**Kick-off: pneumatic door and frame gripper**

Door factories need a hand-guided gripper on a hoist, so that one person can pick a finished door or frame off a bench, turn it and set it down. Today two people do this, and paint gets scratched. Customers buy one or two at a time and repair them with their own fitters. Expect 20 a year. Works cost should stay under €11,000 each, with no tooling to write off.

What it must do:

- Carry up to 115 kg: doors and open frames 750 to 1,100 mm across, up to 2,200 mm long and 70 mm thick. The usual load is a glazed aluminium door in its casing, 2,200 by 860 mm. Paint must stay unmarked.
- Turn the load 90 degrees to each side of upright and stop at all three positions, a quarter turn in 5 s or less. Operators may grip up to 75 mm from the middle of the length.
- Hang from a 6 mm wire rope. The hoist lifts 250 kg, so the tool may weigh 100 kg. From the rope's end fitting to the tool's lowest point there is 2,600 mm.
- Run on compressed air at 6 to 7 bar. There is no electricity at the tool.
- Put grip, turn, lift and lower at the operator's hands. Hand height must adjust over 600 mm and stay put under a 150 N push.
- Meet EN 13155: the grip holds twice the load. Lost air or a burst hose must neither drop nor turn the door, and a hanging door can't be released.

We saw, weld, mill, turn, fold and paint in house. Regular suppliers do laser cutting, casting, forging, gear cutting, moulding, extrusion, printing, rubber and grinding.

The designer's answer:

The door weighs 115 × 9.81 = 1,128 N. Lying on its long edge, it rests on whatever is underneath. Standing on end, it hangs by friction, so that case sizes the grip. Turning has its own worst case, a door held off its middle: 1,128 N × 75 mm = 85 N m.

**Holding a door by its edges**

Vacuum cups would be simple, but an open frame has a hole where the cups should sit. I grip across the width with four padded jaws on two beams 620 mm apart: two set by hand, two pulled shut by air.

If only the air jaws moved, a range of 350 mm would put some doors 88 mm off the turning axis. With seven hand settings 50 mm apart on the opposite jaws, the operator can bring any door within 25 mm. The opening runs from 663 to 1,263 mm.

Each jaw rides on a 35 mm square stainless tube. Two slides in line would share a beam of about 600 mm, and 300 mm of travel would leave nothing in the guide. So each beam is two 45 mm tubes side by side, 625 and 600 mm long, and each slide has its own. Printed PA12 liners and shoes take up the scatter of stock tube, which saves machining four long bores.

The clamps are ISO 21287 cylinders, 63 mm bore, 16 mm rod. Each pulls 2,916 mm² × 0.6 MPa = 1,750 N, and I count on 1,310 N after seals and liners. Two clamps pressing against two fixed jaws hold 2 × 2,620 × 0.5 = 2,620 N by friction, 2.3 times the door. A 50 mm bore would give only 1.4.

At 7 bar the pull is 2,041 N, 98 mm in front of the pad's middle and 69.5 mm outboard. That puts 200 and 142 N m into the slide. A standing door with the jaw right out adds about 97 N m at the guide's mouth. Over a section modulus of 3,570 mm³ this is under 125 MPa, against about 210 for 304. Each grip repeats most of it, so the fatigue of the weld at the jaw has to be worked out.

A sprung plunger with a 10 mm pin locks each hand-set jaw. A clamping screw could be left loose between settings; this pin springs into the next hole as the jaw moves. It sees 2,041 N plus half a door, 2,600 N, or 33 MPa in shear.

**Half a turn from a straight push**

A cylinder on a crank can't make 180 degrees: it reaches dead centre at both ends, exactly where a lying door needs 85 N m. A rack would work, but it needs its own guide, and the cost aim favours a plate. So two 100 mm cylinders, back to back, swing a laser-cut rocker through 90 degrees, and one pair of gears doubles that. Each cylinder makes one quarter turn, so the end caps give the middle position, at 90.1 degrees, without a latch.

With an 80 mm bore the pull is 2,827 N. On a lever of 95.5 mm and through 2 to 1, the frame gets 135 N m lying, or 115 after 15 % losses. Upright the lever is 141 mm, which leaves 169 N m. A 63 mm bore would give 84 N m lying before any losses, so it fails.

The gears are module 3, with 24 and 48 teeth, 108 mm between centres. At 7 bar the tooth force can reach 6.9 kN; over 25 mm of face with a form factor of 0.34 that is about 270 MPa, which calls for 42CrMo4. Sleeve and hub are bored from one zero after welding, so the machine sets the gears' centres and not the weld.

The frame hangs on a 40 mm shaft in two 6208 bearings 75 mm apart. The door's middle is 240 mm from the front one, so the rear one takes 1,128 × 240 / 75 = 3.6 kN, and about 4.5 kN with the frame. If the drive jams, the tooth force ahead of the bearings brings the front one to about 12 kN. Each can stand about 19 kN.

Air alone would let an off-centre door run away. An oil brake on the rocker's other arm sets the speed. At 25 degrees a second a door arrives with roughly 5.6 J, and the cylinders' cushions take 8.

**Height, balance and hands**

A turning door sweeps its corners past the arm that reaches back over it. For 2,200 by 1,100 mm, gripped 75 mm off along its length and 25 mm across, the corner's radius is 1,308 mm. The arm's underside is 1,340 mm above the axis, which sets the column.

The rope stands over the middle of tool and door together, 125 mm behind the column's centreline. A total of 2.0 kN there bends the 70 by 70 by 3 mm tube with 250 N m, or 15 MPa; a thicker wall would only add mass. A thrust bearing lets the operator swing the tool by hand.

The handlebar sits on a 600 mm arm. Two friction discs and a lever hold it, so there are no steps. With 6 kN on the bolt, friction of 0.42 and a mean radius of 26 mm, both faces hold 131 N m, or 218 N at the bar.

**When the air is gone**

Each clamp has a piloted check valve screwed into its rod port, so no burst hose can empty it. The brake's stop valve is shut unless a turn key is pressed. It holds 7 kN on at least 75 mm, 262 N m at the frame. If a key is let go late in a turn, the cylinder still pushes: 181 N m at 7 bar and the door's 85 make 266, so the brake needs a higher rating. An interlock passes lift and turn only at 5.5 bar of grip or with the jaws right open. A valve that reads the hoist's load signal blocks release while the door hangs, and both thumbs are needed to let go.

The coiled supply tubes allow only about one turn each way, and past that one can tear under pressure near the operator. A stop in the swivel would only twist the rope, so each coil gets a hose fuse where its air enters, to shut off a torn one. The lift coil is fed from the tool, and its fuse plugs into the union under the box's lid. The other two are fed from the hoist: their fuses, for 8 mm tube, are packed with the tool, and the fitter sets them at the hoist's outlets before the first lift. On lowering, the hoist's air comes back through the lift coil, so a tear there could let the door down. A third fuse of that kind, packed and fitted with the other two, goes at the hoist's end of the lift coil. The model's parts don't include these three yet.

Valves sit in a box high on the front mast, with regulator and gauge below. Tubes run down the mast and along the handle's arm. The frame's two feeds lie round the hub like a clock's spring, which half a turn loosens.

**Making and fitting**

At 20 a year nothing pays for a mould or a pattern. Column, frame and jaws are sawn tube and laser-cut plate, welded in jigs and powder-coated. Covers are folded stainless sheet. Shafts are turned, and the gear cover is printed.

Assembly starts with the hub's circlips, bushes and rocker shaft. The main shaft goes in from behind, then spacer, front bearing, pinion and locknut. Rocker and wheel are timed to the pinion, and the frame is bolted on from behind. Slides, cylinders, guard, valves, handle and hoses follow, and the swivel comes last. Every cylinder hangs on pins with circlips, so a customer's fitter can change one.

**Check against the brief**

- Load of 115 kg: to be proof-tested at 230 kg.
- Width: met, 663 to 1,263 mm. Length: met, with about 30 mm at the arm for the widest door, gripped 75 mm off along its length and 25 mm off across its width. Thickness: met, the pads cover 68 of 70 mm.
- Off the bench: open. The jaws take a door on its long edge with over 21 mm free beneath it, not a flat one; the buyer must say how doors lie. If flat, the tool needs a tilting joint too.
- Paint: rubber pads and buffers, to be tested.
- Three positions: met, at 0, 90.1 and 180 degrees. Quarter turn: 3.6 s intended, to be tested.
- Grip 75 mm off the middle: met, 85 N m against 115, if the width is set to centre the door. Set wrong, it can stall: a 950 mm door on the innermost setting sits 145 mm off and asks 164 N m, plus 22 for the frame, against 169. The slides' ticks need door widths beside them.
- Mass: met, 86 of 100 kg by the sum of the pieces.
- Headroom: met, 2,320 of 2,600 mm with the jaws right out.
- Rope: met, the socket is made for 6 mm rope and takes 500 kg.
- Air only: met, no piece is electric.
- Controls at the hands: met, with buttons, turn keys and lift levers beside the grips.
- Hand height: met, 726 mm against 600. Holding 150 N: to be tested, as it rests on the discs' friction.
- Twice the load: 2.1 at 5.5 bar on paper. It hangs on a friction of 0.5, so it is to be tested on wet and dusty paint. Below 0.47, the clamps need a larger bore.
- Air loss, burst hose and blocked release: provided for, to be tested. Each hose fuse must shut on a torn coil and stay open in a quick lift or lowering, and a torn lift coil must not let the door down.
- Light frames: missed, as they can't be gripped softly.
- Cost: not costed. Parts, hours and weld jigs have to be priced against €11,000 before release. Stock tube, laser-cut plate, catalogue cylinders and printed plastic serve it.

Two more weak spots stay open. The buttons tilt with the handle's arm, which needs a parallel link to keep them level. The empty tool leans, since the rope is placed for a loaded one; I have to work out the angle, and make the hanger shift if the jaws then miss the door's edges.

The missed need has to be met, and tested, before release. Light frames can't be gripped softly, because the interlock wants 5.5 bar; it needs a second, lower setting tied to the weight lifted. But the weight shows only once the hoist pulls. I still have to work out how much grip a light frame can bear, and how the interlock stops a heavy door that is gripped softly before it leaves the bench. The model doesn't have this setting.

design.py (build123d, millimetres) builds the pieces and their assembly, and ends with product, the parts list, where each made piece names the folder of its shop programs. Its other words: bodies: what moves as one, the first standing still; joins: how the copies of a body hold; joints: a tree, each at 0 in the pose drawn; stops: copies that meet at the end of a range; loops: pins that close a linkage; couples: gears, screws, belts and cables; cables: drawn only; order: each copy with the way it comes from, and how far; show: about six seconds of the product at work; stands: false if it is held, hung or bolted down; mounted: what a wall, door or bench holds; carries: the load of its use; yearly: how many are made in a year; spec: the ratings, loads, sizes and flows of such a product; drives: what moves each axis; tools: tool points with their payload. Part 1 of 4:

FILE: design.py
"""Pneumatic door and frame gripper, 115 kg, turning 90 degrees to each side of upright.

The column hangs on a hoist's rope. Behind it an H-frame turns on a shaft, which two cylinders back to back drive
through a rocker and a pair of gears, against an oil brake. Two jaws are set by hand, two are pulled shut by air.
"""

import math
from collections import namedtuple

from build123d import *


# Places: x from the column's middle, y from a plane 150 behind it, z from the turning axis.
FRONT, BACK, LEFT, RIGHT, ABOVE, BELOW = (0, -1, 0), (0, 1, 0), (-1, 0, 0), (1, 0, 0), (0, 0, 1), (0, 0, -1)
SIDES = (-1, 1)
UP, DOWN = (Align.CENTER, Align.CENTER, Align.MIN), (Align.CENTER, Align.CENTER, Align.MAX)

# Threads and standard parts
PITCH = {3: 0.5, 4: 0.7, 5: 0.8, 6: 1, 8: 1.25, 10: 1.5, 12: 1.75, 16: 1.5}  # M16 is a fine thread
CLEAR = {3: 3.4, 4: 4.5, 5: 5.5, 6: 6.6, 8: 9, 10: 11, 12: 13.5}
CAP_HEAD = {3: (5.5, 2.5), 4: (7, 3), 5: (8.5, 4), 6: (10, 5), 8: (13, 6), 10: (16, 8), 12: (18, 10)}  # ISO 4762: head, key
BUTTON_HEAD = {3: (5.7, 1.65, 2), 4: (7.6, 2.2, 2.5), 5: (9.5, 2.75, 3), 6: (10.5, 3.3, 4)}  # ISO 7380: head, height, key
SUNK_HEAD = 13.44  # ISO 10642 M6
PORT, PORT_PITCH = 9.73, 0.907  # G1/8
Circlip = namedtuple("Circlip", "groove slot t lug back")
PIN_CLIP, STEM_CLIP, ROCKER_CLIP = Circlip(11.5, 1.1, 1, 3.3, 1.8), Circlip(19, 1.3, 1.2, 4, 2.6), Circlip(28.6, 1.6, 1.5, 5, 3.5)  # DIN 471
HUB_CLIP = Circlip(83.5, 2.65, 2.5, 8.5, 7)  # DIN 472
Bush = namedtuple("Bush", "bore d length flange t")
ROCKER_BUSH, SWIVEL_BUSH, BUSH_OVER = Bush(30, 34, 16, 42, 2), Bush(20, 26, 20, 32, 3), 0.04  # sold oversize for an H7 seat
Grommet = namedtuple("Grommet", "hole bore flange panel")
Boss = namedtuple("Boss", "d high seat m")  # a weld nut, and the hole that locates it

# Stock sections
Tube = namedtuple("Tube", "w h wall r")
COLUMN_TUBE, FOOT_TUBE, MAST_TUBE, ARM_TUBE = Tube(70, 70, 3, 6), Tube(70, 50, 3, 6), Tube(35, 35, 3, 5), Tube(30, 30, 3, 5)
CROSS_TUBE, SLIDE_TUBE, SOCKET_TUBE = Tube(60, 40, 3, 5), Tube(35, 35, 3, 4), Tube(45, 45, 5, 9)
GUIDE_TUBE = Tube(45, 45, 3, 5)  # precision tube to EN 10305-5; its seam lies in the middle of the +x wall
SKIN, PLATE_T, LUG_T = 1.5, 4, 12  # stainless covers, folded carriers, cylinder lugs
VENT, COLUMN_VENT_Z = 6, 75  # drains in closed tubes

# The door: the load
DOOR_L, DOOR_W, DOOR_T, DOOR_TOP, DOOR_Y = 2200, 860, 70, 330, 20
DOOR_MIDDLE = DOOR_TOP - DOOR_W / 2
GLASS_X, GLASS_Z, PANEL_X = (-775, 965), (-405, 200), (-1005, -870)
DOOR_WALL, DOOR_BEAD, DOOR_PANEL, PANE_T, PANE_BED = 1.6, 8, 16, 4, 2.5
DOOR_HANDLE_AT, DOOR_HINGE_X, DOOR_CASING = (-115, -448), (-920, 730, 915), 28

# H-frame
BEAM_X, BUFFER_T = 310, 10
GUIDE_Y, FRAME_FRONT = DOOR_Y - BUFFER_T - GUIDE_TUBE.h / 2, DOOR_Y - BUFFER_T - GUIDE_TUBE.h
INNER_X, OUTER_X = BEAM_X - GUIDE_TUBE.w / 2, BEAM_X + GUIDE_TUBE.w / 2
INNER_L, INNER_MOUTH, OUTER_L, OUTER_MOUTH = 625, 315, 600, -288
CROSS_L, CROSS_FRONT = 2 * (BEAM_X - GUIDE_TUBE.w), GUIDE_Y - CROSS_TUBE.h / 2
GUIDE_CAP, GUIDE_CAP_T = 41, 3
BUFFER_W, BUFFER_L, BUFFER_Z = 86, 210, 205
LOCK_BOSS, GUIDE_BOSS, BOSS_SPIGOT, BOSS_PLAY = Boss(28, 8, 20, 16), Boss(16, 3.6, 12, 6), 2.5, 0.2
LOCK_AT, LOCK_PIN, LOCK_HOLE, LOCK_LIFT = 30, 10, 10.5, 8  # each width lever is the handle of a sprung plunger
LINER_L, LINER_FLANGE, LINER_SCREW_AT, LINER_SCREW_L, STOP_SCREW_L = 45, 3, 25, 8, 12
SLIDE_PLAY, LINER_PLAY, SHOE_PLAY, SEAM_W, SEAM_H = 0.5, 0.6, 0.8, 8, 1.5  # room for the tubes' scatter and for their seams
SHOE_L, SHOE_SPIGOT, SPRING_PIN, SHOE_PIN_AT = 25, 25, 5, 12
DIST_X, DIST_SIZE, DIST_SCREW_X = 110, (56, 40, 24), 21  # the distributor for both clamps
DIST_INLETS, DIST_OUTLETS = (-9, 9), ((-12, 8), (1, 8), (12, 4))  # opening line, closing line, pilot
FRAME_TIES = ((-190, -11, 152), (195, -4, -28))  # on the cross member: x, z and the way of the tubes

# Jaws
JAW_W, JAW_T, JAW_REACH, JAW_R = 80, 10, 75, 6
PAD_L, PAD_PLATE_T, PAD_T, PAD_SCREW_X = 70, 6, 5, 22
PAD_Y = DOOR_Y + 2 + PAD_L / 2 - GUIDE_Y  # from the slide's axis
WIDTH_JAW_Z, CLAMP_JAW_Z = DOOR_TOP + PAD_PLATE_T + PAD_T, DOOR_TOP - DOOR_W - PAD_PLATE_T - PAD_T
AXIS_HEIGHT = JAW_T - CLAMP_JAW_Z  # the lower jaws touch the floor; the hoist lifts the door before it is turned
SOCKET_L, COLLAR_L, JAW_LUG_H = 24, 17, 28
COLLAR_BEVEL, JAW_BUFFER, JAW_BUFFER_AT = 12, (26, 20), 11  # a collar is longer at the back, where it carries a buffer
SOCKET_INSIDE, SOCKET_R = SLIDE_TUBE.w + 0.4, SLIDE_TUBE.r + 0.2
CLAMP_SLIDE_L, WIDTH_SLIDE_L = 600, 480
WIDTH_STEP, WIDTH_HOLES, WIDTH_OVER, STOP_SLOT_W = 50, 7, 5, 8
WIDTH_MARK, TICK_L, TICK_W, TICK_DEPTH = WIDTH_JAW_Z - INNER_MOUTH - LINER_FLANGE, 20, 1, 0.3  # a tick for each hole, read at the liner's flange
WIDTH_IN, WIDTH_SPAN = WIDTH_MARK - COLLAR_L - (GUIDE_TUBE.h - 1) / 2 * math.tan(math.radians(COLLAR_BEVEL)), WIDTH_STEP * (WIDTH_HOLES - 1)
WIDTH_OUT, WIDTH_FIRST_HOLE, STOP_SCREW_AT = WIDTH_SPAN + WIDTH_OVER, WIDTH_JAW_Z - INNER_MOUTH + LOCK_AT, WIDTH_JAW_Z - INNER_MOUTH + LINER_SCREW_AT
STOP_SLOT = (STOP_SCREW_AT - WIDTH_IN - STOP_SLOT_W / 2 - 1, STOP_SCREW_AT + WIDTH_OUT + GUIDE_BOSS.m / 2)  # from the jaw

# Cylinders to ISO 21287, forks to ISO 8140 and their pins
Barrel = namedtuple("Barrel", "bore stroke side length bolts bolt rod shoulder")
CLAMP_CYL, TURN_CYL = Barrel(63, 300, 75.5, 349, 56.5, 8, 16, 8), Barrel(80, 100, 95.5, 154, 72, 10, 20, 17)
CYL_CAP, CYL_PORT_AT, ROD_M, ROD_PITCH, ROD_STUD, TURN_ADAPTER = 15, 8, 12, 1.25, 22, 8  # the turning pair is ordered with longer rods and this thread
FORK_W, FORK_GAP, FORK_L, FORK_SLOT, FORK_TIP, ROD_NUT_H = 24, 12.2, 48, 24, 14, 6
EYE_D, EYE_T = 56, 11.5  # what enters a fork is faced to this thickness, and left unpainted
ROD_TO_PIN = ROD_NUT_H + FORK_L
PIN_D, PIN_PLAY, PIN_HEAD, PIN_HEAD_H, PIN_GRIP, PIN_END = 12, 0.06, 17, 3, FORK_W + 0.3, 2.5
CLAMP_X, CLAMP_Y, CLAMP_PIN_Z, CLAMP_LUG_L, CLAMP_LUG_H = 402, FRAME_FRONT - LUG_T / 2, 110, 90, 26
CLEVIS_BASE, CLEVIS_BASE_T, CLEVIS_PIN_AT, CLEVIS_GAP, CLEVIS_R, EAR_R = 75, 10, 29, 13, 7, 2
CLAMP_REAR_Z, JAW_PIN_Z = CLAMP_PIN_Z - CLEVIS_PIN_AT, CLAMP_JAW_Z + JAW_LUG_H / 2
CLAMP_OUT = CLAMP_REAR_Z - CLAMP_CYL.length - CLAMP_CYL.shoulder - ROD_TO_PIN - JAW_PIN_Z  # how far the rods stand out
Elbow = namedtuple("Elbow", "tube d height reach")
ELBOW, SMALL_ELBOW, PILOT_AT = Elbow(8, 15, 15, 23.5), Elbow(6, 12, 13, 20), 12

# Column
COLUMN_Y, COLUMN_TOP, COPE_AT, TOP_ARM_END, ARM_CAP_T = -150, 1410, 38.6, 35, 4
COLUMN_FRONT, COLUMN_BACK, TOP_ARM_Z = COLUMN_Y - COLUMN_TUBE.h / 2, COLUMN_Y + COLUMN_TUBE.h / 2, COLUMN_TOP - COLUMN_TUBE.h / 2
FOOT_Y, FOOT_L, FOOT_PLATE_T, FOOT_PLATE_FRONT, FOOT_PLATE_W = COLUMN_BACK - FOOT_TUBE.h / 2, 226, 8, -210, 140
MAST_Y, MAST_FRONT, MAST_BOTTOM, MAST_TOP = COLUMN_FRONT - MAST_TUBE.h / 2, COLUMN_FRONT - MAST_TUBE.h, 285, 1310
DRIVE_Y, DRIVE_LUG_H = COLUMN_FRONT - LUG_T / 2, 30  # the plane of rocker, cylinder and brake

# Hub
HUB_D, HUB_L, HUB_BACK, BEARING_SET_IN = 100, 95, -100, 1
BEARING_BORE, BEARING_D, BEARING_W = 40, 80, 18  # 6208
BEARING_Y = (HUB_BACK - BEARING_SET_IN, HUB_BACK - HUB_L + BEARING_SET_IN + BEARING_W)  # their rear faces
HUB_BORE, SPACER_BORE, DOWEL_SEAT = BEARING_D + 0.01, BEARING_BORE + 0.3, 7.97
SPACER_D, SPACER_L = 48, BEARING_Y[0] - BEARING_Y[1] - BEARING_W
HUB_PAD_T, HUB_PAD_HOLE, FLANGE_D, FLANGE_T, FLANGE_PCD, FLANGE_M = 11, 30, 128, 15, 104, 12
PILOT_D, PILOT_L, PILOT_SEAT_L, DOWEL_D, DOWEL_ANGLE = 40, 6, 8, 8, 90
FLANGE_ANGLES = (60, 120, 240, 300)  # the screws stand above and below the cross member, clear of its welds
FLANGE_Y, SHOULDER_D, SEAT_OVER = CROSS_FRONT - HUB_PAD_T, 50, 0.01
SHOULDER_AT, PINION_AT = FLANGE_Y - BEARING_Y[0], FLANGE_Y - BEARING_Y[1] + BEARING_W
PINION_BORE, PINION_L, PINION_BOSS_D, PINION_BOSS_L = 35, 36, 49, 4
PINION_SEAT = PINION_BORE - 0.03
KEY_W, KEY_H, KEY_L, KEY_SINK, KEY_RISE, KEY_AT = 10, 8, 32, 5, 3.3, PINION_AT + 17  # DIN 6885 A
NUT_M, NUT_PITCH, NUT_D, NUT_H = 30, 1.5, 45, 11
SHAFT_L = PINION_AT + PINION_L + NUT_H + 2.5

# Gears and rocker: 90 degrees of the rocker give 180 of the frame
MODULE, PINION_TEETH, WHEEL_TEETH, PRESSURE_ANGLE, BACKLASH = 3, 24, 48, 20, 0.15
ROCKER_Z, ROCKER_SWING = -MODULE * (PINION_TEETH + WHEEL_TEETH) / 2, 90
WHEEL_BOSS_L, WHEEL_L, WHEEL_WEB, WHEEL_RECESS_D, WHEEL_SCREWS, WHEEL_PHASE = 8, 33, 16, 118, 6, 180 / WHEEL_TEETH
ROCKER_HUB_D, ROCKER_PCD, ROCKER_M, ROCKER_FLANGE_T, ROCKER_PILOT_L, ROCKER_KNEE_R = 78, 58, 8, 12, 26, 18
SLEEVE_D, SLEEVE_L, SLEEVE_FRONT, JOURNAL_PLAY = 46, 60, COLUMN_FRONT + ROCKER_FLANGE_T + ROCKER_BUSH.t, 0.04
SLEEVE_HOLE = SLEEVE_D + 0.2
ROCKER_GROOVE_AT = ROCKER_FLANGE_T + SLEEVE_L + 2 * ROCKER_BUSH.t + 0.2
STOP_X, STOP_D, STOP_H, STOP_M = 55, 25, 10, 8
TURN_X, TURN_TILT, BRAKE_X, BRAKE_PIN_Z = 95.5, 2.5, -75, 332  # the cylinder's arm is tilted so that each quarter turn takes one stroke
TURN_ANGLE, BRAKE_ANGLE = ROCKER_SWING / 2 + TURN_TILT, ROCKER_SWING / 2
TURN_ARM, BRAKE_ARM = (abs(x) / math.cos(math.radians(angle)) for x, angle in ((TURN_X, TURN_ANGLE), (BRAKE_X, BRAKE_ANGLE)))
TURN_FOOT_Z, BRAKE_FOOT_Z = (ROCKER_Z + x * math.tan(math.radians(angle)) for x, angle in ((TURN_X, TURN_ANGLE), (BRAKE_X, BRAKE_ANGLE)))
TURN_HALF = TURN_ADAPTER / 2 + TURN_CYL.length
TURN_MIDDLE_Z, TURN_PIN_Z = (TURN_FOOT_Z + k * (TURN_HALF + TURN_CYL.shoulder + ROD_TO_PIN) for k in (1, 2))
SHROUD_Y, SHROUD_D, SHROUD_T, SHROUD_GAP = COLUMN_FRONT - LUG_T - WHEEL_BOSS_L, 45, 3, 4  # the gears' cover
SHROUD_LEG, SHROUD_RIVET_X, SHROUD_RIVET_Y = (60, 36), 18, -229

# Oil brake, from its top pin down
BRAKE_BORE, BRAKE_STROKE, BRAKE_D, BRAKE_SIDE, BRAKE_ROD_D, BRAKE_SHUT = 40, 160, 45, 46, 14, 360
BRAKE_HEAD, BRAKE_END, TANK_X, TANK_D, TANK_Z, TANK_KNOBS = (41, 70), 296, -49, 42, (51, 84, 184), (69, 103)
BRAKE_VALVE, BRAKE_VALVE_AT = (24, 14, 24), (TANK_X, 32, -68)  # the stop valve behind the tank

# Suspension
ROPE_Y, ROPE_D, ROPE_TOP = -25, 6, 1850  # over the middle of tool and door together
CHEEK_T, CHEEK_H, CHEEK_TOP_W, HANGER_Z, HANGER_SCREWS = 10, 145, 50, 1480, 36
HANGER_W, HANGER_L, HANGER_H, HANGER_POCKET, HANGER_POCKET_D = 50, 80, 70, 20, 35
HANGER_GAP, HANGER_EDGE = HANGER_L + 0.4, 1.5  # the cheeks are welded on a spacer this long, and the block has a lead-in
THRUST_D, THRUST_H, STEM_HEAD_D, STEM_HEAD_H, STEM_L, STEM_FLAT_L = 35, 10, 34, 8, 150, 2 * FORK_TIP + 0.2  # 51104
STEM_Z = HANGER_Z - HANGER_H / 2 + HANGER_POCKET - THRUST_H
STEM_GROOVE_AT, STEM_PIN_AT = HANGER_H - HANGER_POCKET + THRUST_H + SWIVEL_BUSH.t + 0.2, STEM_L - FORK_TIP
TAB_T, TAB_L, TAB_W, SENSOR_X, SENSOR_Y, SENSOR_M = 8, 56, 30, -49, -43, 12

# Upper box with its valves, and the regulator box
BOX_W, BOX_H, BOX_D, BOX_FLANGE, BOX_SCREW_Y, BOX_SCREW_STEP = 90, 270, 90, 25, 17, 100
BOX_Z, LID_T, LID_OVER = MAST_TOP - BOX_H / 2, 8, 3
UNION_M, UNION_PITCH, UNIONS = 14, 1, {"supply": (8, -268), "lift": (-18, -290), "load": (28, -245)}
UNION_TUBES = {"supply": 8, "lift": 6, "load": 4}  # under the lid
LID_WAY, LID_GROMMET = (-28, -240), Grommet(16, 12, 18, LID_T)  # for the load valve's tubes
TRAY_Z, TRAY_T, TRAY_LIP, TRAY_LIP_W, TRAY_SCREW_X, TRAY_SCREW_Z = BOX_Z - BOX_H / 2 + 1, 3, 24, 70, 27, 17  # the box's floor
TRAY_W, TRAY_L, TRAY_WIDE_L = BOX_W - 2 * SKIN - 2, BOX_D - PLATE_T - SKIN - 1, BOX_D - BOX_FLANGE - SKIN - 2
TRAY_WAY_Y, TRAY_GROMMET = -267, Grommet(63, 54, 69, TRAY_T)
VALVE_Z, VALVE_W, VALVE_H, VALVE_T, LOGIC_T, VALVE_SCREW_X, SOCKET_H = 1110, 70, 30, 18, 20, 22, 8
PILOT_X, EXHAUST_X, OUTLET_X, LINK_X, LOGIC_X, LOGIC_Z = 29, 14, 8, 27, 23, 1258
INTERLOCK_TOP = {"lift out": (-31, 6), "pulse in": (-21, 4), "pulse out": (21, 4), "keys": (31, 4)}  # place and tube
INTERLOCK_BOTTOM = {"brake": (-21, 4), "closing": (-11, 4), "lift in": (0, 6), "opening out": (13, 8), "opening in": (LINK_X, 8)}
SERVICE_Z, SERVICE_SIZE, SHUT_OFF_Z, SHUT_OFF_D, SERVICE_TAP_X, SERVICE_TAP_Y, SERVICE_FOOT_T = 1203, (32, 66, 72), 1188, 20, 11, -289, 4
REG_W, REG_H, REG_D, REG_Z, REG_SCREW_STEP = 52, 184, 65, 814, 74
REG_LEG = 60  # the cover's sides stop short of the mast, to clear the brake's punch
KNOB_Z, KNOB_D, GAUGE_Z, GAUGE_D, RATING_Z, RATING_W, RATING_T = 828, 34, 762, 39, 884, 36, 1
REG_BODY, GAUGE_BLOCK, REG_SCREW_AT, BLOCK_SCREW_AT, REG_PORT_AT = (32, 46, 37.5), (32, 30, 32.5), (9, 19), (9, 10.5), 15
REG_SENSE_AT = (-9, 28)
VALVES_Y = MAST_FRONT - PLATE_T
TIE_Z, BIG_TIE, SMALL_TIE, TIE_T, TIE_EYE_T, TIE_EYE_AT, TIE_M, ARM_TIE_AT = (915, 705, 545), 26, 13, 1.3, 2.2, 11, 3, 315
PAIR_TIE, LOOP_TIE = 17, (14, 215, -70)  # on the column's back: x, z and the way of the clamps' two feeds

# Guard
GUARD_X, GUARD_W, GUARD_FRONT, GUARD_D, GUARD_TOP, GUARD_TAB_W, GUARD_TAB_L = 20, 336, -265, 110, 137.5, 80, 78
GUARD_BOTTOM = -FOOT_L - FOOT_PLATE_T - SKIN
GUARD_H, FLOOR_W, FLOOR_LIP, RIVET_Z, RIVET_STEP, RIVETS = GUARD_TOP - GUARD_BOTTOM, GUARD_W - 4 * SKIN - 1, 20, 11, 71, 5
GUARD_LUG, GUARD_SCREW_X, GUARD_SCREW_Y, FLOOR_SCREW_X = (66, 32, 6), 25, -203, 20
GUARD_M, GUARD_HOLE, FLOOR_M, FLOOR_HOLE, RIVET_HOLE = 5, 6, 6, 7, 4.1  # wide holes take up the scatter of the bends
COVER_HOLE, WINDOW_PLAY, RATING_HOLE = 5, 1, 2.5

# Handle
DRUM_Y, DRUM_Z, DRUM_D, DISC_T, PIVOT_M = -262, 240, 50, 1, 10
DISC_D, DISC_BORE, DRUM_FLANGE_T, LEVER_BEARING = 60, 44, 6, (10.2, 24, 4)  # the discs rub at their rims only
FORK_CHEEK_T, FORK_CHEEK_Y, FORK_CHEEK_Z, FORK_CHEEK_R = 6, (-36, 102), (-48, 43), 12
HANDLE_STOPS = ((0, -37), (-22, 32))  # from the drum's axis
FORK_OUTSIDE = COLUMN_TUBE.w / 2 + FORK_CHEEK_T
STOP_PIN_GRIP, STOP_PIN_SEAT = 2 * FORK_OUTSIDE + 1, PIN_D + 0.05
ARM_L, ARM_ANGLE, ARM_COPES = 600, 43, (22.1, 9.1)
ARM_WAY = (0, -math.cos(math.radians(ARM_ANGLE)), -math.sin(math.radians(ARM_ANGLE)))
BAR_Y, BAR_Z = DRUM_Y + ARM_L * ARM_WAY[1], DRUM_Z + ARM_L * ARM_WAY[2]
BAR_D, BAR_WALL, BAR_L, BAR_SLEEVE_D, BAR_SLEEVE_L, BAR_PIN_X, GRIP_L, GRIP_END, GRIP_BORE = 22, 4, 510, 30, 100, 35, 125, 5, 21.2
POD_X, POD_W, POD_Y, POD_D, POD_SADDLE, POD_WALLS, POD_R = 110, 50, (-15, 52), 45, 3, (5, 8, 10, 6), 6  # walls: side, floor, top, front
POD_FRONT, BUTTON_AT, BUTTON_M, POD_SCREW_X, POD_LID_SCREW_X, POD_SCREW_DEPTH = BAR_Y + BAR_D / 2 - POD_SADDLE, 30, 16, 12, 19, 28
DRUM_BORE, BAR_SLEEVE_BORE, BUTTON_HOLE, POD_GROMMET, POD_LID_HOLE = 10.3, 22.4, 16.5, Grommet(16, 12, 21, SKIN), 3.6
BUTTON_SCREW_AT, BUTTON_EAR_T = (16, 17), 4
THUMB_VALVE_H, KEY_X, KEY_PORTS_X = 40, 11.5, (-18, -6, 6, 18)
LIFT_PORTS = ((-9, -10), (-14, -35), (-31, -10))  # on the lift valve's side: supply, outlet, exhaust


# ---------------------------------------------------------------- shared features


def hole(at, along, d, depth):
    with Locations(Plane(at, z_dir=along)):
        Cylinder(d / 2, depth, align=UP, mode=Mode.SUBTRACT)


def boss(at, along, d, length):
    with Locations(Plane(at, z_dir=along)):
        Cylinder(d / 2, length, align=UP)


def blind_thread(at, along, m, depth):
    """A thread of that depth; its core hole goes three pitches further and ends in the drill's point."""
    core, drilled = m - PITCH[m], depth + 3 * PITCH[m]
    hole(at, along, m, depth)
    hole(at, along, core, drilled)
    with Locations(Plane(at, z_dir=along).offset(drilled)):
        Cone(core / 2, 0, 0.3 * core, align=UP, mode=Mode.SUBTRACT)


def tube_socket(at, along, tube):
    """A push-in socket that stands on a bought valve."""
    boss(at, along, tube + 4, SOCKET_H)
    hole(at, along, tube + 0.2, SOCKET_H)


def polar(r, degrees):
    return r * math.cos(math.radians(degrees)), r * math.sin(math.radians(degrees))


def bolt_circle(pcd, start=0):
    return [polar(pcd / 2, start + k * 360 / WHEEL_SCREWS) for k in range(WHEEL_SCREWS)]


FLANGE_SCREWS, ROCKER_EYES = [polar(FLANGE_PCD / 2, angle) for angle in FLANGE_ANGLES], (polar(BRAKE_ARM, 180), polar(TURN_ARM, TURN_TILT))


def face_eye(x, y):
    """A spot face on each side of a pin hole, for a fork."""
    for z, way in ((0, ABOVE), (LUG_T, BELOW)):
        hole((x, y, z), way, EYE_D, (LUG_T - EYE_T) / 2)


def square(side):
    return [(x * side / 2, y * side / 2) for x in SIDES for y in SIDES]


def tube_section(tube):
    with BuildSketch() as section:
        RectangleRounded(tube.w, tube.h, tube.r)
        RectangleRounded(tube.w - 2 * tube.wall, tube.h - 2 * tube.wall, tube.r - tube.wall, mode=Mode.SUBTRACT)
    return section.sketch


def half_section(points):
    """The outline of a round piece, from (radius, z) points."""
    with BuildSketch(Plane.XZ) as section:
        Polygon(*points, align=None)
    return section.sketch


def channel_section(width, depth, t):
    """A sheet folded to a U, the inside radius one thickness; the web lies on z = 0."""
    with BuildSketch(Plane.XZ) as section:
        with Locations((0, depth)):
            RectangleRounded(width, 2 * depth, 2 * t)
            RectangleRounded(width - 2 * t, 2 * depth - 2 * t, t, mode=Mode.SUBTRACT)
        Rectangle(width, 2 * depth, mode=Mode.INTERSECT)
    return section.sketch


def angle_section(start, end, height, t):
    """A sheet that lies on z = 0 from y = start to y = end, where it is folded up to that height."""
    with BuildSketch(Plane.YZ) as section:
        with Locations((start, height)):
            RectangleRounded(2 * (end - start), 2 * height, 2 * t)
            RectangleRounded(2 * (end - start - t), 2 * (height - t), t, mode=Mode.SUBTRACT)
        with Locations((start, 0)):
            Rectangle(end - start, height, align=Align.MIN, mode=Mode.INTERSECT)
    return section.sketch


def lug_outline(length, height):
    """A lug that runs from its pin hole at the origin toward -x."""
    with BuildSketch() as outline:
        with Locations((height / 2, 0)):
            Rectangle(length + height / 2, height, align=(Align.MAX, Align.CENTER))
        fillet(outline.vertices().group_by(Axis.X)[-1], 4)
        Circle(PIN_D / 2, mode=Mode.SUBTRACT)
    return outline.sketch


def link_outline(a, ra, b, rb):
    """Two circles and the band between their tangents."""
    way = math.degrees(math.atan2(b[1] - a[1], b[0] - a[0]))
    spread = math.degrees(math.acos((ra - rb) / math.dist(a, b)))
    rim = lambda centre, r, angle: Vector(centre) + Vector(polar(r, way + angle))
    with BuildSketch() as outline:
        with BuildLine():
            ThreePointArc(rim(a, ra, spread), rim(a, ra, 180), rim(a, ra, -spread))
            Line(rim(a, ra, -spread), rim(b, rb, -spread))
            ThreePointArc(rim(b, rb, -spread), rim(b, rb, 0), rim(b, rb, spread))
            Line(rim(b, rb, spread), rim(a, ra, spread))
        make_face()
    return outline.sketch


def gear_outline(teeth):
    """Involute teeth, the first on +x."""
    pitch_r, pressure = MODULE * teeth / 2, math.radians(PRESSURE_ANGLE)
    base_r, root_r, tip_r = pitch_r * math.cos(pressure), pitch_r - 1.25 * MODULE, pitch_r + MODULE
    involute = lambda angle: math.tan(angle) - angle
    half = lambda r: math.degrees((math.pi * MODULE / 2 - BACKLASH) / (2 * pitch_r) + involute(pressure) - involute(math.acos(min(base_r / r, 1))))
    flank = [(r, half(r)) for r in (root_r + (tip_r - root_r) * k / 6 for k in range(7))]
    with BuildSketch() as outline:
        with BuildLine():
            for k in range(teeth):
                angle, step = k * 360 / teeth, 360 / teeth
                rising, falling = ([polar(r, angle + way * a) for r, a in flank] for way in SIDES)
                Spline(*rising)
                ThreePointArc(rising[-1], polar(tip_r, angle), falling[-1])
                Spline(*falling[::-1])
                ThreePointArc(falling[0], polar(root_r, angle + step / 2), polar(root_r, angle + step - flank[0][1]))
        make_face()
    return outline.sketch


def ring_profile(bore, d, length, edge=0.5):
    """A sleeve with a lead-in at each of its four edges."""
    a, b = bore / 2, d / 2
    return [(a + edge, 0), (b - edge, 0), (b, edge), (b, length - edge), (b - edge, length), (a + edge, length), (a, length - edge), (a, edge)]


def groove_profile(d, clip, at):
    """A circlip groove that begins at z = at."""
    return [(d / 2, at), (clip.groove / 2, at), (clip.groove / 2, at + clip.slot), (d / 2, at + clip.slot)]


# ---------------------------------------------------------------- column weldment


def make_column():
    with BuildPart() as column:
        extrude(Pos(0, 0, COPE_AT) * tube_section(COLUMN_TUBE), amount=COLUMN_TOP)
        split(bisect_by=Plane((0, 0, TOP_ARM_Z), z_dir=(0, 1, 1)), keep=Keep.BOTTOM)  # mitre to the top arm
        hole((0, -COLUMN_TUBE.h, 0), BACK, HUB_D, 2 * COLUMN_TUBE.h)  # saddle on the hub
        hole((0, COLUMN_TUBE.h / 2, COLUMN_VENT_Z), FRONT, VENT, COLUMN_TUBE.wall)
        hole((LOOP_TIE[0], COLUMN_TUBE.h / 2, LOOP_TIE[1]), FRONT, TIE_M, COLUMN_TUBE.wall)
    return column.part


def make_top_arm():
    with BuildPart() as arm:
        extrude(Pos(0, 0, -COLUMN_TUBE.h) * tube_section(COLUMN_TUBE), amount=TOP_ARM_END - COLUMN_Y + COLUMN_TUBE.h)
        split(bisect_by=Plane((0, 0, 0), z_dir=(0, -1, 1)), keep=Keep.TOP)
    return arm.part


def make_arm_cap():
    with BuildPart() as cap:
        with BuildSketch():
            RectangleRounded(COLUMN_TUBE.w - COLUMN_TUBE.wall, COLUMN_TUBE.h - COLUMN_TUBE.wall, COLUMN_TUBE.r - COLUMN_TUBE.wall / 2)
        extrude(amount=ARM_CAP_T)
    return cap.part


def make_column_foot():
    with BuildPart() as foot:
        extrude(Pos(0, 0, COPE_AT) * tube_section(FOOT_TUBE), amount=FOOT_L - COPE_AT)
        hole((0, -FOOT_TUBE.h, 0), BACK, HUB_D, 2 * FOOT_TUBE.h)
        hole((0, -FOOT_TUBE.h, -ROCKER_Z), BACK, SLEEVE_HOLE, 2 * FOOT_TUBE.h)  # for the rocker's sleeve
    return foot.part


def make_foot_plate():  # carries the stops and the guard's floor
    front, back = FOOT_PLATE_FRONT - FOOT_Y, FOOT_TUBE.h / 2 + 5
    with BuildPart() as plate:
        with BuildSketch() as outline:
            with BuildLine():
                Polyline((0, front), (FOOT_PLATE_W / 2, front), (FOOT_PLATE_W / 2, front / 2), (FOOT_TUBE.w / 2 + 5, -back), (FOOT_TUBE.w / 2 + 5, back), (0, back))
                mirror(about=Plane.YZ)
            make_face()
            fillet([v for v in outline.vertices() if abs(v.X) > 1], 5)
        extrude(amount=FOOT_PLATE_T)
        hole((0, 0, 0), ABOVE, VENT + 4, FOOT_PLATE_T)
        for side in SIDES:
            hole((side * STOP_X, DRIVE_Y - FOOT_Y, 0), ABOVE, STOP_M, FOOT_PLATE_T)
            hole((side * FLOOR_SCREW_X, DRIVE_Y - FOOT_Y, 0), ABOVE, FLOOR_M, FOOT_PLATE_T)
    return plate.part


HUB_GROOVES = (BEARING_SET_IN + BEARING_W, HUB_L - BEARING_SET_IN - BEARING_W - HUB_CLIP.slot)


def make_hub_housing():  # bore 80 H7
    with BuildPart() as housing:
        revolve(half_section(ring_profile(HUB_BORE, HUB_D, HUB_L, 1)), axis=Axis.Z)
        for z in HUB_GROOVES:
            hole((0, 0, z), ABOVE, HUB_CLIP.groove, HUB_CLIP.slot)
    return housing.part


def make_rocker_sleeve():  # bore 34 H7
    with BuildPart() as sleeve:
        revolve(half_section(ring_profile(ROCKER_BUSH.d, SLEEVE_D, SLEEVE_L, 1)), axis=Axis.Z)
    return sleeve.part


MAST_TIES = [(1, z) for z in TIE_Z] + [(-1, TIE_Z[0]), (-1, TIE_Z[-1])]
REG_PLATE_TAPS = [(side * x, z + side * y - REG_Z) for z, (x, y) in ((KNOB_Z, REG_SCREW_AT), (GAUGE_Z, BLOCK_SCREW_AT)) for side in SIDES]


def make_mast():
    with BuildPart() as mast:
        extrude(tube_section(MAST_TUBE), amount=MAST_TOP - MAST_BOTTOM)
        for side, z in MAST_TIES:
            hole((side * MAST_TUBE.w / 2, 0, z + TIE_EYE_AT - MAST_BOTTOM), (-side, 0, 0), TIE_M, MAST_TUBE.wall)
        for x, z in REG_PLATE_TAPS:  # room for the screws' tips
            hole((x, -MAST_TUBE.h / 2, REG_Z + z - MAST_BOTTOM), BACK, VENT, MAST_TUBE.wall)
    return mast.part


def make_turn_lug():
    with BuildPart() as lug:
        extrude(lug_outline(TURN_X - MAST_TUBE.w / 2, DRIVE_LUG_H), amount=LUG_T)
        face_eye(0, 0)
    return lug.part


def make_brake_lug():
    with BuildPart() as lug:
        extrude(lug_outline(-BRAKE_X - MAST_TUBE.w / 2, DRIVE_LUG_H), amount=LUG_T)
        face_eye(0, 0)
    return lug.part


def make_fork_cheek():
    with BuildPart() as cheek:
        with BuildSketch() as outline:
            with Locations((FORK_CHEEK_Y[0], FORK_CHEEK_Z[0])):
                Rectangle(FORK_CHEEK_Y[1] - FORK_CHEEK_Y[0], FORK_CHEEK_Z[1] - FORK_CHEEK_Z[0], align=Align.MIN)
            fillet(outline.vertices(), FORK_CHEEK_R)
            RectangleRounded(PIVOT_M + 0.6, PIVOT_M + 0.6, 0.5, mode=Mode.SUBTRACT)  # holds the bolt's square neck
            with Locations(*HANDLE_STOPS):
                Circle(PIN_D / 2, mode=Mode.SUBTRACT)
        extrude(amount=FORK_CHEEK_T)
    return cheek.part


def make_hanger_cheek():
    base, top = COLUMN_TUBE.w / 2, CHEEK_TOP_W / 2
    with BuildPart() as cheek:
        with BuildSketch() as outline:
            Polygon((-base, 0), (base, 0), (base, CHEEK_H / 4), (top, CHEEK_H), (-top, CHEEK_H), (-base, CHEEK_H / 4), align=None)
            fillet(outline.vertices().group_by(Axis.Y)[-1], 15)
            with Locations((0, HANGER_Z - COLUMN_TOP)):
                Circle(CLEAR[12] / 2, mode=Mode.SUBTRACT)
                with Locations(*square(HANGER_SCREWS)):
                    Circle(CLEAR[6] / 2, mode=Mode.SUBTRACT)
        extrude(amount=CHEEK_T)
    return cheek.part


def make_sensor_tab():
    with BuildPart() as tab:
        with BuildSketch():
            with Locations((TAB_L / 2 - TAB_W / 2, 0)):
                RectangleRounded(TAB_L, TAB_W, 4)
            Circle(CLEAR[SENSOR_M] / 2, mode=Mode.SUBTRACT)
        extrude(amount=TAB_T)
    return tab.part


def make_box_lid():
    with BuildPart() as lid:
        with BuildSketch() as outline:
            Rectangle(BOX_W + 2 * LID_OVER, MAST_TUBE.h + BOX_D + LID_OVER, align=(Align.CENTER, Align.MAX))
            fillet(outline.vertices(), 3)
        extrude(amount=LID_T)
        for x, y in UNIONS.values():
            hole((x, y - COLUMN_FRONT, 0), ABOVE, UNION_M, LID_T)
        hole((LID_WAY[0], LID_WAY[1] - COLUMN_FRONT, 0), ABOVE, LID_GROMMET.hole, LID_T)
    return lid.part


def side_screws(width, step, depth):
    """Three screws in each flange of a box: the place, and the way in."""
    return [((side * width / 2, k * step, depth), (-side, 0, 0)) for side in SIDES for k in (-1, 0, 1)]


VALVE_PLATE_TAPS = [(side * x, z - BOX_Z) for x, z in ((TRAY_SCREW_X, TRAY_Z + TRAY_SCREW_Z), *[(VALVE_SCREW_X, z) for z in (VALVE_Z, SERVICE_Z, LOGIC_Z)]) for side in SIDES]


def make_valve_plate():
    with BuildPart() as plate:
        extrude(channel_section(BOX_W - 2 * SKIN, BOX_FLANGE, PLATE_T), amount=BOX_H / 2, both=True)
        for at, along in side_screws(BOX_W - 2 * SKIN, BOX_SCREW_STEP, BOX_SCREW_Y):
            hole(at, along, 4, PLATE_T)
        for x, y in VALVE_PLATE_TAPS:
            hole((x, y, 0), ABOVE, 4, PLATE_T)
    return plate.part


def make_regulator_plate():
    with BuildPart() as plate:
        extrude(channel_section(REG_W - 2 * SKIN, BOX_FLANGE, PLATE_T), amount=REG_H / 2, both=True)
        for at, along in side_screws(REG_W - 2 * SKIN, REG_SCREW_STEP, BOX_SCREW_Y):
            hole(at, along, 4, PLATE_T)
        for x, y in REG_PLATE_TAPS:
            hole((x, y, 0), ABOVE, 4, PLATE_T)
    return plate.part


def make_guard_lug():
    with BuildPart() as lug:
        with BuildSketch() as outline:
            Rectangle(*GUARD_LUG[:2], align=(Align.CENTER, Align.MAX))
            fillet(outline.vertices().group_by(Axis.Y)[0], 5)
        extrude(amount=GUARD_LUG[2])
        for side in SIDES:
            hole((side * GUARD_SCREW_X, GUARD_SCREW_Y - COLUMN_FRONT, 0), ABOVE, GUARD_M, GUARD_LUG[2])
    return lug.part


# ---------------------------------------------------------------- suspension

HANGER_TAPS = [(0, 0, 12, 18)] + [(x, z, 6, 13) for x, z in square(HANGER_SCREWS)]  # across, up, thread, depth


def make_hanger_block():
    with BuildPart() as block:
        Box(HANGER_W, HANGER_L, HANGER_H, align=UP)
        chamfer(block.edges().group_by(Axis.Z)[0], HANGER_EDGE)
        hole((0, 0, 0), ABOVE, HANGER_POCKET_D, HANGER_POCKET)  # thrust bearing
        hole((0, 0, 0), ABOVE, SWIVEL_BUSH.d, HANGER_H)
        with Locations((0, 0, HANGER_H)):
            Cone(SWIVEL_BUSH.d / 2, SWIVEL_BUSH.d / 2 + 0.5, 0.5, align=DOWN, mode=Mode.SUBTRACT)
        Cone(HANGER_POCKET_D / 2 + 0.5, HANGER_POCKET_D / 2, 0.5, align=UP, mode=Mode.SUBTRACT)
        for side in SIDES:
            for x, z, m, depth in HANGER_TAPS:
                blind_thread((x, side * HANGER_L / 2, HANGER_H / 2 + z), (0, -side, 0), m, depth)
        hole((HANGER_W / 2, 0, HANGER_H / 2), LEFT, 6, HANGER_W / 2)  # grease nipple
    return block.part


STEM_D = SWIVEL_BUSH.bore - JOURNAL_PLAY


def make_swivel_stem():
    r, head = STEM_D / 2, STEM_HEAD_D / 2
    with BuildPart() as stem:
        revolve(half_section([(0, -STEM_HEAD_H), (head - 0.5, -STEM_HEAD_H), (head, 0.5 - STEM_HEAD_H), (head, -0.5), (head - 0.5, 0), (r, 0),
                              *groove_profile(STEM_D, STEM_CLIP, STEM_GROOVE_AT), (r, STEM_L - 1), (r - 1, STEM_L), (0, STEM_L)]), axis=Axis.Z)
        with Locations(*[(0, side * (EYE_T / 2 + r / 2), STEM_L) for side in SIDES]):
            Box(2 * STEM_D, r, STEM_FLAT_L, align=DOWN, mode=Mode.SUBTRACT)  # tongue for the rope socket's fork
        hole((0, -r, STEM_PIN_AT), BACK, PIN_D, STEM_D)
    return stem.part


# ---------------------------------------------------------------- turning drive


HUB_END, RELIEF, SEAT_RELIEF, THREAD_RELIEF = PINION_AT + PINION_L - 1.5, 3, 39.4, 27.8
WAIST = (SHOULDER_AT + BEARING_W + RELIEF, PINION_AT - BEARING_W - RELIEF)  # relieved between the bearings


def main_shaft_profile():
    """From the pilot to the threaded end. The bearings' seats are 40 k6."""
    pilot, flange, shoulder, seat, hub, nut = (d / 2 for d in (PILOT_D - 0.03, FLANGE_D, SHOULDER_D, BEARING_BORE + SEAT_OVER, PINION_SEAT, NUT_M))
    seat_end = PINION_AT - 1
    return [(pilot - 1, -PILOT_L), (pilot, 1 - PILOT_L), (pilot, 0), (flange - 0.5, 0), (flange, 0.5), (flange, FLANGE_T - 0.5), (flange - 0.5, FLANGE_T),
            (shoulder + 2, FLANGE_T), (shoulder, FLANGE_T + 2), (shoulder, SHOULDER_AT - 0.5), (shoulder - 0.5, SHOULDER_AT),
            (SEAT_RELIEF / 2, SHOULDER_AT), (SEAT_RELIEF / 2, SHOULDER_AT + RELIEF), (seat, SHOULDER_AT + RELIEF),
            (seat, WAIST[0]), (SEAT_RELIEF / 2, WAIST[0]), (SEAT_RELIEF / 2, WAIST[1]), (seat, WAIST[1]), (seat, seat_end - 1), (seat - 1, seat_end),
            (hub, seat_end), (hub, HUB_END - 1), (hub - 1, HUB_END), (THREAD_RELIEF / 2, HUB_END), (THREAD_RELIEF / 2, HUB_END + RELIEF), (nut, HUB_END + RELIEF),
            (nut, SHAFT_L - 1.5), (nut - 1.5, SHAFT_L)]


def make_main_shaft():
    with BuildPart() as shaft:
        revolve(half_section([(0, -PILOT_L), *main_shaft_profile(), (0, SHAFT_L)]), axis=Axis.Z)
        for x, y in FLANGE_SCREWS:
            hole((x, y, 0), ABOVE, FLANGE_M, FLANGE_T)
        hole((*polar(FLANGE_PCD / 2, DOWEL_ANGLE), 0), ABOVE, DOWEL_D, FLANGE_T)
        with BuildSketch(Plane((PINION_BORE / 2 - KEY_SINK, 0, KEY_AT), x_dir=ABOVE, z_dir=RIGHT)):
            SlotOverall(KEY_L, KEY_W)
        extrude(amount=KEY_H, mode=Mode.SUBTRACT)
    return shaft.part


def make_bearing_spacer():
    with BuildPart() as spacer:
        revolve(half_section(ring_profile(SPACER_BORE, SPACER_D, SPACER_L)), axis=Axis.Z)
    return spacer.part


def make_pinion():
    with BuildPart() as pinion:
        extrude(Pos(0, 0, PINION_BOSS_L) * gear_outline(PINION_TEETH), amount=PINION_L - PINION_BOSS_L)
        Cylinder(PINION_BOSS_D / 2, PINION_BOSS_L, align=UP)  # bears on the inner ring only
        hole((0, 0, 0), ABOVE, PINION_BORE, PINION_L)
        Cone(PINION_BORE / 2 + 1, PINION_BORE / 2, 1, align=UP, mode=Mode.SUBTRACT)
        Box(PINION_BORE / 2 + KEY_RISE, KEY_W, PINION_L, align=(Align.MIN, Align.CENTER, Align.MIN), mode=Mode.SUBTRACT)
    return pinion.part


def make_gear_wheel():
    with BuildPart() as wheel:
        extrude(Pos(0, 0, WHEEL_BOSS_L) * gear_outline(WHEEL_TEETH), amount=WHEEL_L - WHEEL_BOSS_L)
        Cylinder(ROCKER_HUB_D / 2, WHEEL_BOSS_L, align=UP)
        hole((0, 0, WHEEL_WEB), ABOVE, WHEEL_RECESS_D, WHEEL_L)
        hole((0, 0, 0), ABOVE, ROCKER_BUSH.bore, WHEEL_WEB)
        Cone(ROCKER_BUSH.bore / 2 + 1, ROCKER_BUSH.bore / 2, 1, align=UP, mode=Mode.SUBTRACT)
        for x, y in bolt_circle(ROCKER_PCD, -WHEEL_PHASE):  # half a tooth round, so that a gap meets the pinion's tooth
            hole((x, y, 0), ABOVE, CLEAR[ROCKER_M], WHEEL_WEB)
        hole((*polar(ROCKER_PCD / 2, DOWEL_ANGLE - WHEEL_PHASE), 0), ABOVE, DOWEL_D, WHEEL_WEB)
    return wheel.part


def rocker_outline():
    """Both arms bow down, clear of the forks, and their knees land on the stops."""
    knee = Vector(STOP_X, -FOOT_L + STOP_H + ROCKER_KNEE_R - ROCKER_Z).rotate(Axis.Z, ROCKER_SWING / 2)
    with BuildSketch() as outline:
        for side, eye in zip(SIDES, ROCKER_EYES):
            bend = (side * knee.X, knee.Y)
            add(link_outline((0, 0), ROCKER_HUB_D / 2, bend, ROCKER_KNEE_R))
            add(link_outline(bend, ROCKER_KNEE_R, eye, FORK_TIP))
        with Locations(*ROCKER_EYES):
            Circle(PIN_D / 2, mode=Mode.SUBTRACT)
        Circle(ROCKER_BUSH.bore / 2 + 0.2, mode=Mode.SUBTRACT)
    return outline.sketch


def make_rocker():
    with BuildPart() as rocker:
        extrude(rocker_outline(), amount=LUG_T, dir=ABOVE)
        for eye in ROCKER_EYES:
            face_eye(*eye)
        for x, y in bolt_circle(ROCKER_PCD):
            hole((x, y, 0), ABOVE, CLEAR[ROCKER_M], LUG_T)
        hole((*polar(ROCKER_PCD / 2, DOWEL_ANGLE), 0), ABOVE, DOWEL_D, LUG_T)
    return rocker.part


def gears_outline(margin):
    with BuildSketch() as outline:
        for z, teeth in ((0, PINION_TEETH), (ROCKER_Z, WHEEL_TEETH)):
            with Locations((0, z)):
                Circle(MODULE * (teeth + 2) / 2 + margin)
    return outline.sketch


def make_gear_cover():
    """A pan over both gears and their nip. Its hollow leg is riveted to the guard's floor."""
    (wide, deep), floor = SHROUD_LEG, GUARD_BOTTOM + SKIN
    with BuildPart() as cover:
        with Locations((0, floor, SHROUD_D)):
            Box(wide, ROCKER_Z - floor, deep, align=(Align.CENTER, Align.MIN, Align.MAX))
        with Locations((0, floor + SHROUD_T, SHROUD_D - SHROUD_T)):
            Box(wide - 2 * SHROUD_T, ROCKER_Z - floor, deep, align=(Align.CENTER, Align.MIN, Align.MAX), mode=Mode.SUBTRACT)
        extrude(gears_outline(SHROUD_GAP + SHROUD_T), amount=SHROUD_D)
        extrude(gears_outline(SHROUD_GAP), amount=SHROUD_D - SHROUD_T, mode=Mode.SUBTRACT)
        for side in SIDES:
            hole((side * SHROUD_RIVET_X, floor, SHROUD_Y - SHROUD_RIVET_Y), BACK, RIVET_HOLE + 0.1, SHROUD_T)
    return cover.part


JOURNAL_D, JOURNAL_END = ROCKER_BUSH.bore - JOURNAL_PLAY, ROCKER_GROOVE_AT + ROCKER_CLIP.slot + 2.7


def make_rocker_shaft():
    r, flange = JOURNAL_D / 2, ROCKER_HUB_D / 2
    with BuildPart() as shaft:
        revolve(half_section([(0, -JOURNAL_END), (r - 0.5, -JOURNAL_END), (r, 0.5 - JOURNAL_END), *groove_profile(JOURNAL_D, ROCKER_CLIP, -ROCKER_GROOVE_AT - ROCKER_CLIP.slot),
                              (r, -ROCKER_FLANGE_T), (flange - 0.5, -ROCKER_FLANGE_T), (flange, 0.5 - ROCKER_FLANGE_T), (flange, -0.5), (flange - 0.5, 0),
                              (r, 0), (r, ROCKER_PILOT_L - 1), (r - 1, ROCKER_PILOT_L), (0, ROCKER_PILOT_L)]), axis=Axis.Z)
        for x, y in bolt_circle(ROCKER_PCD):
            hole((x, y, 0), BELOW, ROCKER_M, ROCKER_FLANGE_T)
        hole((*polar(ROCKER_PCD / 2, DOWEL_ANGLE), 0), BELOW, DOWEL_SEAT, ROCKER_FLANGE_T)
    return shaft.part


def pin_length(grip):
    return grip + PIN_CLIP.slot + PIN_END


def pin_shank(grip, seat):
    """From under the head to the tip. A seat is the diameter of the part that is pressed into a cheek."""
    r, length = (PIN_D - PIN_PLAY) / 2, pin_length(grip)
    root = [(seat / 2, 0), (seat / 2, FORK_CHEEK_T - 0.5), (r, FORK_CHEEK_T)] if seat else [(r, 0)]
    return [*root, (r, length - 1), (r - 1, length)]


def headed_pin(grip, seat=0):
    head, shank = PIN_HEAD / 2, pin_shank(grip, seat)
    with BuildPart() as pin:
        revolve(half_section([(0, -PIN_HEAD_H), (head - 0.8, -PIN_HEAD_H), (head, 0.8 - PIN_HEAD_H), (head, 0), *shank[:-2],
                              *groove_profile(PIN_D - PIN_PLAY, PIN_CLIP, grip), *shank[-2:], (0, pin_length(grip))]), axis=Axis.Z)
    return pin.part


def make_pivot_pin():
    return headed_pin(PIN_GRIP)


def make_stop_pin():  # tight in the left cheek and free in the right, so that the lever can squeeze them
    return headed_pin(STOP_PIN_GRIP, STOP_PIN_SEAT)


# ---------------------------------------------------------------- H-frame, slides and jaws


CROSS_TAPS = [(DIST_X + side * DIST_SCREW_X, 0, 4) for side in SIDES] + [(x, z, TIE_M) for x, z, _ in FRAME_TIES]  # along, up, thread


def make_cross_member():
    with BuildPart() as member:
        extrude(tube_section(CROSS_TUBE), amount=CROSS_L / 2, both=True)
        for along, up, m in CROSS_TAPS:  # for the distributor and the ties, and vents while it is welded
            hole((-up, -CROSS_TUBE.h / 2, along), BACK, m, CROSS_TUBE.wall)
    return member.part


def make_hub_pad():
    with BuildPart() as pad:
        Cylinder(FLANGE_D / 2, HUB_PAD_T, align=UP)
        hole((0, 0, 0), ABOVE, HUB_PAD_HOLE, HUB_PAD_T)
        hole((0, 0, HUB_PAD_T), BELOW, PILOT_D, PILOT_SEAT_L)
        with Locations((0, 0, HUB_PAD_T)):
            Cone(PILOT_D / 2, PILOT_D / 2 + 0.5, 0.5, align=DOWN, mode=Mode.SUBTRACT)
        for x, y in FLANGE_SCREWS:
            hole((x, y, 0), ABOVE, CLEAR[FLANGE_M], HUB_PAD_T)
        hole((*polar(FLANGE_PCD / 2, DOWEL_ANGLE), 0), ABOVE, DOWEL_SEAT, HUB_PAD_T)
    return pad.part

def make_outer_guide():
    with BuildPart() as guide:
        extrude(tube_section(GUIDE_TUBE), amount=OUTER_L)
        hole((0, GUIDE_TUBE.h / 2, LINER_SCREW_AT), FRONT, GUIDE_BOSS.seat, GUIDE_TUBE.wall)
    return guide.part


def make_inner_guide():
    with BuildPart() as guide:
        extrude(tube_section(GUIDE_TUBE), amount=INNER_L)
        hole((0, GUIDE_TUBE.h / 2, LINER_SCREW_AT), FRONT, GUIDE_BOSS.seat, GUIDE_TUBE.wall)
        hole((0, -GUIDE_TUBE.h / 2, LOCK_AT), BACK, LOCK_BOSS.seat, GUIDE_TUBE.wall)
    return guide.part


def make_guide_cap():
    with BuildPart() as cap:
        with BuildSketch():
            RectangleRounded(GUIDE_CAP, GUIDE_CAP, 3)
        extrude(amount=GUIDE_CAP_T)
    return cap.part


def weld_nut_profile(nut):
    """From the spigot's end, which lies in the tube's wall, to the top."""
    spigot = (nut.seat - BOSS_PLAY) / 2
    return [(spigot - 0.5, -BOSS_SPIGOT), (spigot, 0.5 - BOSS_SPIGOT), (spigot, 0), (nut.d / 2, 0), (nut.d / 2, nut.high)]


def weld_nut(nut):
    with BuildPart() as body:
        revolve(half_section([(nut.m / 2, -BOSS_SPIGOT), *weld_nut_profile(nut), (nut.m / 2, nut.high)]), axis=Axis.Z)
    return body.part


def make_lock_boss():
    return weld_nut(LOCK_BOSS)


def make_guide_boss():
    return weld_nut(GUIDE_BOSS)


def make_clamp_lug():
    with BuildPart() as lug:
        extrude(lug_outline(CLAMP_LUG_L, CLAMP_LUG_H), amount=LUG_T)
    return lug.part


def make_beam_buffer():
    with BuildPart() as buffer:
        with BuildSketch():
            RectangleRounded(BUFFER_W, BUFFER_L, 4)
            with Locations((INNER_X - BEAM_X, INNER_MOUTH - LINER_SCREW_AT - BUFFER_Z)):
                Circle(GUIDE_BOSS.d / 2 + 4, mode=Mode.SUBTRACT)  # round the stop screw's boss and its weld
        extrude(amount=BUFFER_T)
    return buffer.part


GUIDE_INSIDE = GUIDE_TUBE.w - 2 * GUIDE_TUBE.wall


def make_mouth_liner():
    with BuildPart() as liner:
        with BuildSketch():
            RectangleRounded(GUIDE_TUBE.w - 1, GUIDE_TUBE.h - 1, GUIDE_TUBE.r)
        extrude(amount=-LINER_FLANGE)
        with BuildSketch():
            RectangleRounded(GUIDE_INSIDE - LINER_PLAY, GUIDE_INSIDE - LINER_PLAY, 2.5)
        extrude(amount=LINER_L)
        chamfer(liner.edges().group_by(Axis.Z)[-1], 0.6)
        with BuildSketch(Plane.XY.offset(-LINER_FLANGE)):
            RectangleRounded(SLIDE_TUBE.w + SLIDE_PLAY, SLIDE_TUBE.h + SLIDE_PLAY, SLIDE_TUBE.r)
        extrude(amount=LINER_FLANGE + LINER_L, mode=Mode.SUBTRACT)
        Box(GUIDE_TUBE.w, SEAM_W, LINER_L, align=(Align.MIN, Align.CENTER, Align.MIN), mode=Mode.SUBTRACT)  # a slit for the guide's seam
        hole((0, 0, LINER_SCREW_AT), BACK, CLEAR[GUIDE_BOSS.m] + 0.2, GUIDE_TUBE.h)
        hole((0, 0, LOCK_AT), FRONT, LOCK_PIN + 2, GUIDE_TUBE.h)
    return liner.part


def make_tail_shoe():
    head, spigot = GUIDE_INSIDE - SHOE_PLAY, SLIDE_TUBE.w - 2 * SLIDE_TUBE.wall - SLIDE_PLAY
    with BuildPart() as shoe:
        with BuildSketch():
            RectangleRounded(head, head, 2.5)
        extrude(amount=SHOE_L)
        chamfer(shoe.edges().group_by(Axis.Z)[-1], 1)
        with BuildSketch():
            RectangleRounded(spigot, spigot, 2)
        extrude(amount=-SHOE_SPIGOT)
        chamfer(shoe.edges().group_by(Axis.Z)[0], 1)
        for wide, length, align in ((head, SHOE_L, UP), (spigot, SHOE_SPIGOT, DOWN)):  # grooves for the seams of guide and slide
            with GridLocations(wide, 0, 2, 1):
                Box(2 * SEAM_H, SEAM_W, length, align=align, mode=Mode.SUBTRACT)
        hole((0, 0, -SHOE_SPIGOT), ABOVE, 20, SHOE_SPIGOT + SHOE_L)
        hole((-spigot, 0, -SHOE_PIN_AT), RIGHT, SPRING_PIN + 0.2, 2 * spigot)
    return shoe.part


def make_clamp_slide():
    with BuildPart() as slide:
        extrude(tube_section(SLIDE_TUBE), amount=CLAMP_SLIDE_L)
        hole((-SLIDE_TUBE.w / 2, 0, CLAMP_SLIDE_L - SHOE_PIN_AT), RIGHT, SPRING_PIN, SLIDE_TUBE.w)
    return slide.part


def make_width_slide():
    with BuildPart() as slide:
        extrude(tube_section(SLIDE_TUBE), amount=WIDTH_SLIDE_L)
        hole((-SLIDE_TUBE.w / 2, 0, WIDTH_SLIDE_L - SHOE_PIN_AT), RIGHT, SPRING_PIN, SLIDE_TUBE.w)
        for k in range(WIDTH_HOLES):  # for the plunger's pin
            hole((0, -SLIDE_TUBE.h / 2, WIDTH_FIRST_HOLE + k * WIDTH_STEP), BACK, LOCK_HOLE, SLIDE_TUBE.wall)
        with BuildSketch(Plane((0, -SLIDE_TUBE.h / 2, WIDTH_MARK + WIDTH_SPAN / 2), x_dir=RIGHT, z_dir=BACK)):
            with GridLocations(0, WIDTH_STEP, 1, WIDTH_HOLES):
                SlotCenterToCenter(TICK_L, TICK_W)
        extrude(amount=TICK_DEPTH, mode=Mode.SUBTRACT)
        with BuildSketch(Plane((0, SLIDE_TUBE.h / 2, sum(STOP_SLOT) / 2), x_dir=ABOVE, z_dir=FRONT)):  # for the stop screw
            SlotOverall(STOP_SLOT[1] - STOP_SLOT[0], STOP_SLOT_W)
        extrude(amount=SLIDE_TUBE.wall, mode=Mode.SUBTRACT)
    return slide.part


def make_jaw_plate():
    front, tip = FRAME_FRONT - LUG_T, DOOR_Y + JAW_REACH
    with BuildPart() as plate:
        with BuildSketch():
            with Locations((0, (tip + front) / 2 - GUIDE_Y)):
                RectangleRounded(JAW_W, tip - front, JAW_R)
        extrude(amount=JAW_T)
        with Locations(*[Plane((side * PAD_SCREW_X, PAD_Y, 0), z_dir=BELOW) for side in SIDES]):
            CounterSinkHole(CLEAR[6] / 2, SUNK_HEAD / 2, JAW_T, 90)
    return plate.part


def slide_root(length, bevel=0):
    """A ring of tube, opened to take a slide."""
    with BuildPart() as ring:
        extrude(tube_section(SOCKET_TUBE), amount=2 * length)
        with BuildSketch():
            RectangleRounded(SOCKET_INSIDE, SOCKET_INSIDE, SOCKET_R)
        extrude(amount=2 * length, mode=Mode.SUBTRACT)
        split(bisect_by=Plane((0, 0, length), z_dir=(0, *polar(1, 90 + bevel))), keep=Keep.BOTTOM)
    return ring.part


def make_jaw_socket():
    return slide_root(SOCKET_L)


def make_jaw_collar():
    return slide_root(COLLAR_L, COLLAR_BEVEL)


def make_jaw_lug():
    with BuildPart() as lug:
        extrude(lug_outline(CLAMP_LUG_L, JAW_LUG_H), amount=LUG_T)
        face_eye(0, 0)
    return lug.part


def make_pad_plate():
    with BuildPart() as plate:
        with BuildSketch():
            RectangleRounded(JAW_W - 2, PAD_L, JAW_R - 1)
            with GridLocations(2 * PAD_SCREW_X, 0, 2, 1):
                Circle(3, mode=Mode.SUBTRACT)
        extrude(amount=PAD_PLATE_T)
    return plate.part


def make_jaw_pad():
    with BuildPart() as pad:
        with BuildSketch():
            RectangleRounded(JAW_W - 2, PAD_L, JAW_R - 1)
            with GridLocations(2 * PAD_SCREW_X, 0, 2, 1):
                Circle(4, mode=Mode.SUBTRACT)  # room for the screws' tips
        extrude(amount=PAD_T)
    return pad.part


def make_jaw_buffer():
    with BuildPart() as buffer:
        with BuildSketch():
            RectangleRounded(*JAW_BUFFER, 3)
        extrude(amount=BUFFER_T)
    return buffer.part


CLEVIS_H, CLEVIS_SLOT = CLEVIS_PIN_AT + CLAMP_LUG_H / 2, CLAMP_LUG_H + 2
